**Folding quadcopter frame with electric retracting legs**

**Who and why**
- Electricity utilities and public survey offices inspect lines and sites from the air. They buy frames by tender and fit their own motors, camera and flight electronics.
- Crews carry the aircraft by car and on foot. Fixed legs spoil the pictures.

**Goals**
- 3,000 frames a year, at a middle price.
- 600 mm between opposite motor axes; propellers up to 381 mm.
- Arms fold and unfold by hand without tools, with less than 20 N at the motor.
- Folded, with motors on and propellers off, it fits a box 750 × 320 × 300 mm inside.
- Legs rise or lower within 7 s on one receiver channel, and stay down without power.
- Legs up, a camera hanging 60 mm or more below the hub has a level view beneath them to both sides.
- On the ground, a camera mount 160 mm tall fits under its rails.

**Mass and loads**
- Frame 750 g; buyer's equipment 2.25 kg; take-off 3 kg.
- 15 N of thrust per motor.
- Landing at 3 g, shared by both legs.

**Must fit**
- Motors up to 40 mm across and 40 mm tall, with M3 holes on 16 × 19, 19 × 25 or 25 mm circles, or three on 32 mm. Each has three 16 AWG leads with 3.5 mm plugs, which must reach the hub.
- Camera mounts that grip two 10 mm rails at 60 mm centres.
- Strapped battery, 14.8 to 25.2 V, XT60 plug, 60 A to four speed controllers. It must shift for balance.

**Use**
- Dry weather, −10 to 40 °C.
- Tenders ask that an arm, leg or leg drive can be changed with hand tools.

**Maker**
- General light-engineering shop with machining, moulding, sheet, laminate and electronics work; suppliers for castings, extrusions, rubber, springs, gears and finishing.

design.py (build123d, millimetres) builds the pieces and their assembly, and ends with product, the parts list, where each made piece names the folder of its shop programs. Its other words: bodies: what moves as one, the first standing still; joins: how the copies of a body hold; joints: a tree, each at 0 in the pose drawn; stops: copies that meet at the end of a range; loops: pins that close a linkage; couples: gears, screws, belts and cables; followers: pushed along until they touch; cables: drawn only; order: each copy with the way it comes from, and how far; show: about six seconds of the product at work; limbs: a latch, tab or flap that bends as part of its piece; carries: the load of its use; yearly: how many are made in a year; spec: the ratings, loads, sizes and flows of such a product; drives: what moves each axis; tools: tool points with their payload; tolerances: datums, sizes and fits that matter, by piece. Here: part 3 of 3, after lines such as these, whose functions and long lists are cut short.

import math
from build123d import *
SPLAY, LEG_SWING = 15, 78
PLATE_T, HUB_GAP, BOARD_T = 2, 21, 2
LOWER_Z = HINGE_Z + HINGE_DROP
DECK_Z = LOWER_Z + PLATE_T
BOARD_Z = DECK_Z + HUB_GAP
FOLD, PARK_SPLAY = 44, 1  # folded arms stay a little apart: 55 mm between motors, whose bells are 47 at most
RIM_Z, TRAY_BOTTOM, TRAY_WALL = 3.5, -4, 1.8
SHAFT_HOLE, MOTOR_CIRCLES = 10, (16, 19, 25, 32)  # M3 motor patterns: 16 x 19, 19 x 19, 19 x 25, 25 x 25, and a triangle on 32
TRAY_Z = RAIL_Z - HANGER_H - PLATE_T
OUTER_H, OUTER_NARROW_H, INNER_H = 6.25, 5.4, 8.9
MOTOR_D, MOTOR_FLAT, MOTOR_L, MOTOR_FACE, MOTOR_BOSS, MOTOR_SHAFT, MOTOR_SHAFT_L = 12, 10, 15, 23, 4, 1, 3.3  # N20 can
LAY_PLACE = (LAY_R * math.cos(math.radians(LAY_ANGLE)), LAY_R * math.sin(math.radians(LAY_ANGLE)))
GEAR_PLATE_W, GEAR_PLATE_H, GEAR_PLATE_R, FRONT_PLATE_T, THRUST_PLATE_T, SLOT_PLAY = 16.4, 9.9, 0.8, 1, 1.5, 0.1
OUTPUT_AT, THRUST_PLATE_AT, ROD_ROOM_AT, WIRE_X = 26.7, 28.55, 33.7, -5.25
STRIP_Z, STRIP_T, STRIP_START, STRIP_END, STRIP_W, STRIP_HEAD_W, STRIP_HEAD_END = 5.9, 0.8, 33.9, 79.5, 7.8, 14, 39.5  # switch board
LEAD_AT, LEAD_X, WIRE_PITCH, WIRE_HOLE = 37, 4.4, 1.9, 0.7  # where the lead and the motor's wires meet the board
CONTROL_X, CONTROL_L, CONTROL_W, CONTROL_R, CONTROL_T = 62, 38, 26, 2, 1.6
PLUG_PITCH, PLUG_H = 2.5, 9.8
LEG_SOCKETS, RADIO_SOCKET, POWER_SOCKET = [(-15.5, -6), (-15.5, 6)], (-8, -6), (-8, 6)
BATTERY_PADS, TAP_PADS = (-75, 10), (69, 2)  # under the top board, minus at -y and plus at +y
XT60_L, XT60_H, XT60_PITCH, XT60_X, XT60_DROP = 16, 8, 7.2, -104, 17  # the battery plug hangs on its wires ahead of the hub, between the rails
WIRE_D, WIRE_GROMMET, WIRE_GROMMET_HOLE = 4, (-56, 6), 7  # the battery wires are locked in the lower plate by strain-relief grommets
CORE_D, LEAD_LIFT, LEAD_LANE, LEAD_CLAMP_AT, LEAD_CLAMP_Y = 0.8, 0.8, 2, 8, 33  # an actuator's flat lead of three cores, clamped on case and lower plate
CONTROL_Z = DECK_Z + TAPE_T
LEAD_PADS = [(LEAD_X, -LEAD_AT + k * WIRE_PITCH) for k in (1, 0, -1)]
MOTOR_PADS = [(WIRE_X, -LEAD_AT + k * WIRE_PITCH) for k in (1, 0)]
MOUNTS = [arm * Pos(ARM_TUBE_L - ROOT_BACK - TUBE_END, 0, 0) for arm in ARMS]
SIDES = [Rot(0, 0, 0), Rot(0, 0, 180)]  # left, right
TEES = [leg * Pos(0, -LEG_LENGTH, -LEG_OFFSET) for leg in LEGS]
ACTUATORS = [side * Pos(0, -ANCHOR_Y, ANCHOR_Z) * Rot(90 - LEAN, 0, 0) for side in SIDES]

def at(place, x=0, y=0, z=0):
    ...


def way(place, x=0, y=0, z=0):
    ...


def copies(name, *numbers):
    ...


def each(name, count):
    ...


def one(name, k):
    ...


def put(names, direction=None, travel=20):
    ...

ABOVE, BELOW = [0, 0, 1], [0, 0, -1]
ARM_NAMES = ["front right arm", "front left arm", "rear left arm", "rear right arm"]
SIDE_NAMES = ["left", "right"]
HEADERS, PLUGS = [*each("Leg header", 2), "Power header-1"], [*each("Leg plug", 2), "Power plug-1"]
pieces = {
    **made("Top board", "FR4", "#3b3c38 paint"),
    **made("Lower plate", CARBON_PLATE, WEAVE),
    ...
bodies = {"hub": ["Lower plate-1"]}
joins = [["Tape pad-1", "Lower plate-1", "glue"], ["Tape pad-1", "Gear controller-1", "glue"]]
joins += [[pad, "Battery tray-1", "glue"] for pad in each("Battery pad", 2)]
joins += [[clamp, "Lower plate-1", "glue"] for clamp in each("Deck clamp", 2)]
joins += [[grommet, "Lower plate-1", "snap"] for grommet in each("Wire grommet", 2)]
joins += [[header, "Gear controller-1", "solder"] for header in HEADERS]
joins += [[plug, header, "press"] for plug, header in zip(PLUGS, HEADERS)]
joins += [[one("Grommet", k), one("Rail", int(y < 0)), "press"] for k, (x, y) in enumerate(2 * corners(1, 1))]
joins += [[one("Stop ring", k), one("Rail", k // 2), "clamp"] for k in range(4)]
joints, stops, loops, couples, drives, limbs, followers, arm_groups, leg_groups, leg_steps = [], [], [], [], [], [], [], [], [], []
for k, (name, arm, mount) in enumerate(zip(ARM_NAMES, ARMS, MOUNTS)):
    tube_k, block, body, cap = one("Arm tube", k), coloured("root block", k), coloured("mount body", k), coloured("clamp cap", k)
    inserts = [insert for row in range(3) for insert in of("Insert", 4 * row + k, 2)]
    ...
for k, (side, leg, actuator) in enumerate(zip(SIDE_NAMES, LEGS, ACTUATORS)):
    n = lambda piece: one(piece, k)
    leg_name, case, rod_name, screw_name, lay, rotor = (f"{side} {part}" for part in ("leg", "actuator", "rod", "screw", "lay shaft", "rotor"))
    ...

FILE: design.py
# Supply rails
#   VBAT, 14.8 to 25.2 V, 60 A: the buyer's battery takes the XT60 plug; two 12 AWG wires lead to the top board, whose planes feed four pairs of pads
#     for the buyer's speed controllers, 15 A each. As in any such aircraft this path has no fuse, which would stop the rotors in flight.
#   VBAT tap, 0.5 A: a 2 A fuse under the top board, two 24 AWG wires, the gear controller's 2-pin plug, its own 1 A fuse, and 1 ohm that damps the surge of plugging in.
#   5 V, 2 A: the controller's step-down regulator; a 3-wire 28 AWG lead (ground, 5 V, pulses) runs to each actuator, which stalls at 0.65 A.
# The receiver's pulses, of 3 to 5 V, reach the controller's ATtiny202 through a transistor.
# In each actuator an ATtiny406 reads the pulses, two Hall limit switches (DRV5033) and a 0.1 ohm shunt, and a DRV8837 (1.8 A) drives the motor through two wires.
#   Raising, it brakes the motor at the up switch, with 0.9 mm of the screw to spare. Lowering, it slows at the down switch, and brakes when the stop has raised the current to 0.4 A.
#   Either end is latched until the command changes; an active switch at power-up counts as reached. 0.3 s of stall, or 8 s of running, cuts the motor off.
# The frame has no brake and no stop button
cables = []
plug_top = CONTROL_Z + CONTROL_T + PLUG_H
slack = [(LEAD_CLAMP_Y - 3, LEAD_LIFT), (LEAD_CLAMP_Y + 3, LEAD_LIFT), (53, 17), (69, 3), (85, 17)]  # a wave that the raised actuator draws straight
for k, (side, actuator, (x, y)) in enumerate(zip(SIDE_NAMES, ACTUATORS, LEG_SOCKETS)):
    out, case = math.copysign(1, y), f"{side} actuator"
    on_case = lambda point, heading: [case, at(actuator, *point), way(actuator, *heading)]
    for core in (-1, 0, 1):  # ground, 5 V, pulses
        beside = core * CORE_D
        cables.append({"d": CORE_D, "finish": "black rubber", "through": [
            ["hub", [CONTROL_X + x, y + core * PLUG_PITCH, plug_top], ABOVE],
            ["hub", [CONTROL_X + x - 5, y + 2 * beside, plug_top + 5], [-1, 0, 0]],
            ["hub", [18, y + beside, DECK_Z + 8], [-1, 0, -0.3]],
            *[["hub", at(SIDES[k], LEAD_LANE - beside, -reach, DECK_Z + height), [0, out, 0]] for reach, height in slack],
            *[on_case((lane - beside, -s, -INNER_H - LEAD_LIFT), (0, -1, 0)) for lane, s in ((LEAD_LANE, LEAD_CLAMP_AT - 2.5), (LEAD_LANE, MOTOR_FACE), (LEAD_X, LEAD_AT - 6))],
            on_case((*LEAD_PADS[1 - core], -STRIP_Z - STRIP_T), (0, -1, 1))]})
    terminal_s, depth = MOTOR_FACE - MOTOR_L - 0.7, 0.4 - STRIP_Z
    for x0, lane, pad, turn in ((-4, WIRE_X - 0.33, MOTOR_PADS[1], []), (4, WIRE_X + 0.33, MOTOR_PADS[0], [on_case((1, -terminal_s, -4.5), (-1, 0, -0.5))])):
        cables.append({"d": 0.6, "finish": "red plastic" if x0 > 0 else "black plastic", "through": [
            on_case((x0, -terminal_s, -0.75), (0, 0, -1)), *turn,
            on_case((lane, -terminal_s - 4.5, depth), (0, -1, 0)),
            on_case((lane, -ROD_ROOM_AT + 0.5, depth), (0, -1, 0)),
            on_case((*pad, -STRIP_Z + 0.3), (0, -1, -0.3))]})
for pole, colour in ((1, "red plastic"), (-1, "black plastic")):
    x, y = CONTROL_X + POWER_SOCKET[0], POWER_SOCKET[1] + pole * PLUG_PITCH / 2
    cables.append({"d": 1.1, "finish": colour, "through": [
        ["hub", [x, y, plug_top], ABOVE],
        ["hub", [x + 4.5, y, plug_top + 4.5], [1, 0, 0]],
        ["hub", [TAP_PADS[0], pole * TAP_PADS[1], BOARD_Z - 0.55], [1, 0, 0.1]]]})
    cables.append({"d": WIRE_D, "finish": colour, "through": [
        ["hub", [BATTERY_PADS[0], pole * BATTERY_PADS[1], BOARD_Z - 2], [1, 0, 0]],
        ["hub", [WIRE_GROMMET[0], pole * WIRE_GROMMET[1], DECK_Z + 1.5], BELOW],
        ["hub", [WIRE_GROMMET[0], pole * WIRE_GROMMET[1], LOWER_Z - 1.5], BELOW],
        ["hub", [WIRE_GROMMET[0] - XT60_DROP, pole * WIRE_GROMMET[1], LOWER_Z - XT60_DROP], [-1, 0, 0]],
        ["hub", [XT60_X, pole * XT60_PITCH / 2, LOWER_Z - XT60_DROP], [-1, 0, 0]]]})

order = [
    *arm_groups, *leg_groups,
    *[{"group": f"hanger {k + 1}", "steps": [put(one("Hanger", k)), put(one("Grommet", k), [1, 0, 0], 12)]} for k in range(8)],
    {"group": "tray", "steps": [put("Battery tray-1"), *[put(f"@hanger {k}", ABOVE) for k in range(5, 9)], put(each("Tray screw", 8), BELOW), put(each("Battery pad", 2), BELOW)]},
    {"group": "controller", "steps": [put("Gear controller-1"), put(HEADERS, ABOVE), put("Tape pad-1", BELOW)]},
    put("Lower plate-1"), put(each("Wire grommet", 2), ABOVE, 10), put(each("Deck clamp", 2), ABOVE),
    *[put(f"@hanger {k}", BELOW) for k in range(1, 5)], put(each("Hanger screw", 8), ABOVE),
    put(each("Hinge bracket", 2), BELOW), put(each("Bracket screw", 4), ABOVE), put(each("Bracket nut", 4), BELOW),
    put("@controller", ABOVE),
    put(each("Park clip", 2), ABOVE),
    *[put(f"@{name}", ABOVE, 25) for name in ARM_NAMES],
    put(each("Sleeve", 8), ABOVE, 25), put("Top board-1", ABOVE),
    put(each("Pivot screw", 4), ABOVE, 35), put(each("Pivot nut", 4), BELOW),
    put(each("Clip screw", 6), ABOVE, 35), put(each("Clip nut", 6), BELOW),
    put(each("Anchor", 2), ABOVE), put(each("Stack screw", 4), BELOW, 35),
    *leg_steps, put(PLUGS, ABOVE),
    put("@tray", BELOW, 30), put(each("Rail", 2), [1, 0, 0], 240),
    put(copies("Stop ring", 1, 4), [1, 0, 0], 70), put(copies("Stop ring", 2, 3), [-1, 0, 0], 70), put(each("Stop screw", 4), BELOW),
    put("Battery plug-1", [-1, 0, 0]),
]

product = {
    "name": "Folding carbon quadcopter frame with electric retracts",
    "yearly": 3000,
    "pieces": pieces,
    "bodies": bodies,
    "joins": joins,
    "joints": joints,
    "stops": stops,
    "loops": loops,
    "couples": couples,
    "drives": drives,
    "limbs": limbs,
    "followers": followers,
    "cables": cables,
    "order": order,
    "tolerances": {  # the jig holds the gears' centre distance, from the middle hole of each plate
        plate: {"datums": [[0, GEAR_PLATE_H / 3, 0], [0, 0, t / 2]], "features": [{"at": [*LAY_PLACE, t / 2], "position": 0.05}]}
        for plate, t in (("Front plate", FRONT_PLATE_T), ("Thrust plate", THRUST_PLATE_T))},
    "tools": [{"on": "Battery tray-1", "at": [0, 0, TRAY_Z], "payload_kg": 2.25}],
    "show": [
        {"move": {"left leg": LEG_SWING, "right leg": LEG_SWING}, "seconds": 2.5},
        {"move": {"left leg": 0, "right leg": 0}, "seconds": 2},
        {"move": {name: FOLD for name in ARM_NAMES}, "seconds": 1},
        {"move": {name: 0 for name in ARM_NAMES}, "seconds": 1},
    ],
    "carries": [{"on": ["Battery tray-1"], "newtons": 22}],
    "spec": {
        "grams": 750,
        "volts": 25.2,
        "mates": [[plate, f"PCD {MOTOR_CIRCLES[3]}"] for plate in each("Motor plate", 4)],
        "loads": [
            {"on": "Motor plate-1", "newtons": 15, "way": ABOVE, "at": at(MOUNTS[0], z=RIM_Z + PLATE_T)},  # full thrust, alike on each arm
            {"on": "Tee-1", "newtons": 44, "way": ABOVE, "at": at(TEES[0])},  # 3 kg landing at 3 g, alike on each leg
        ],
    },
}
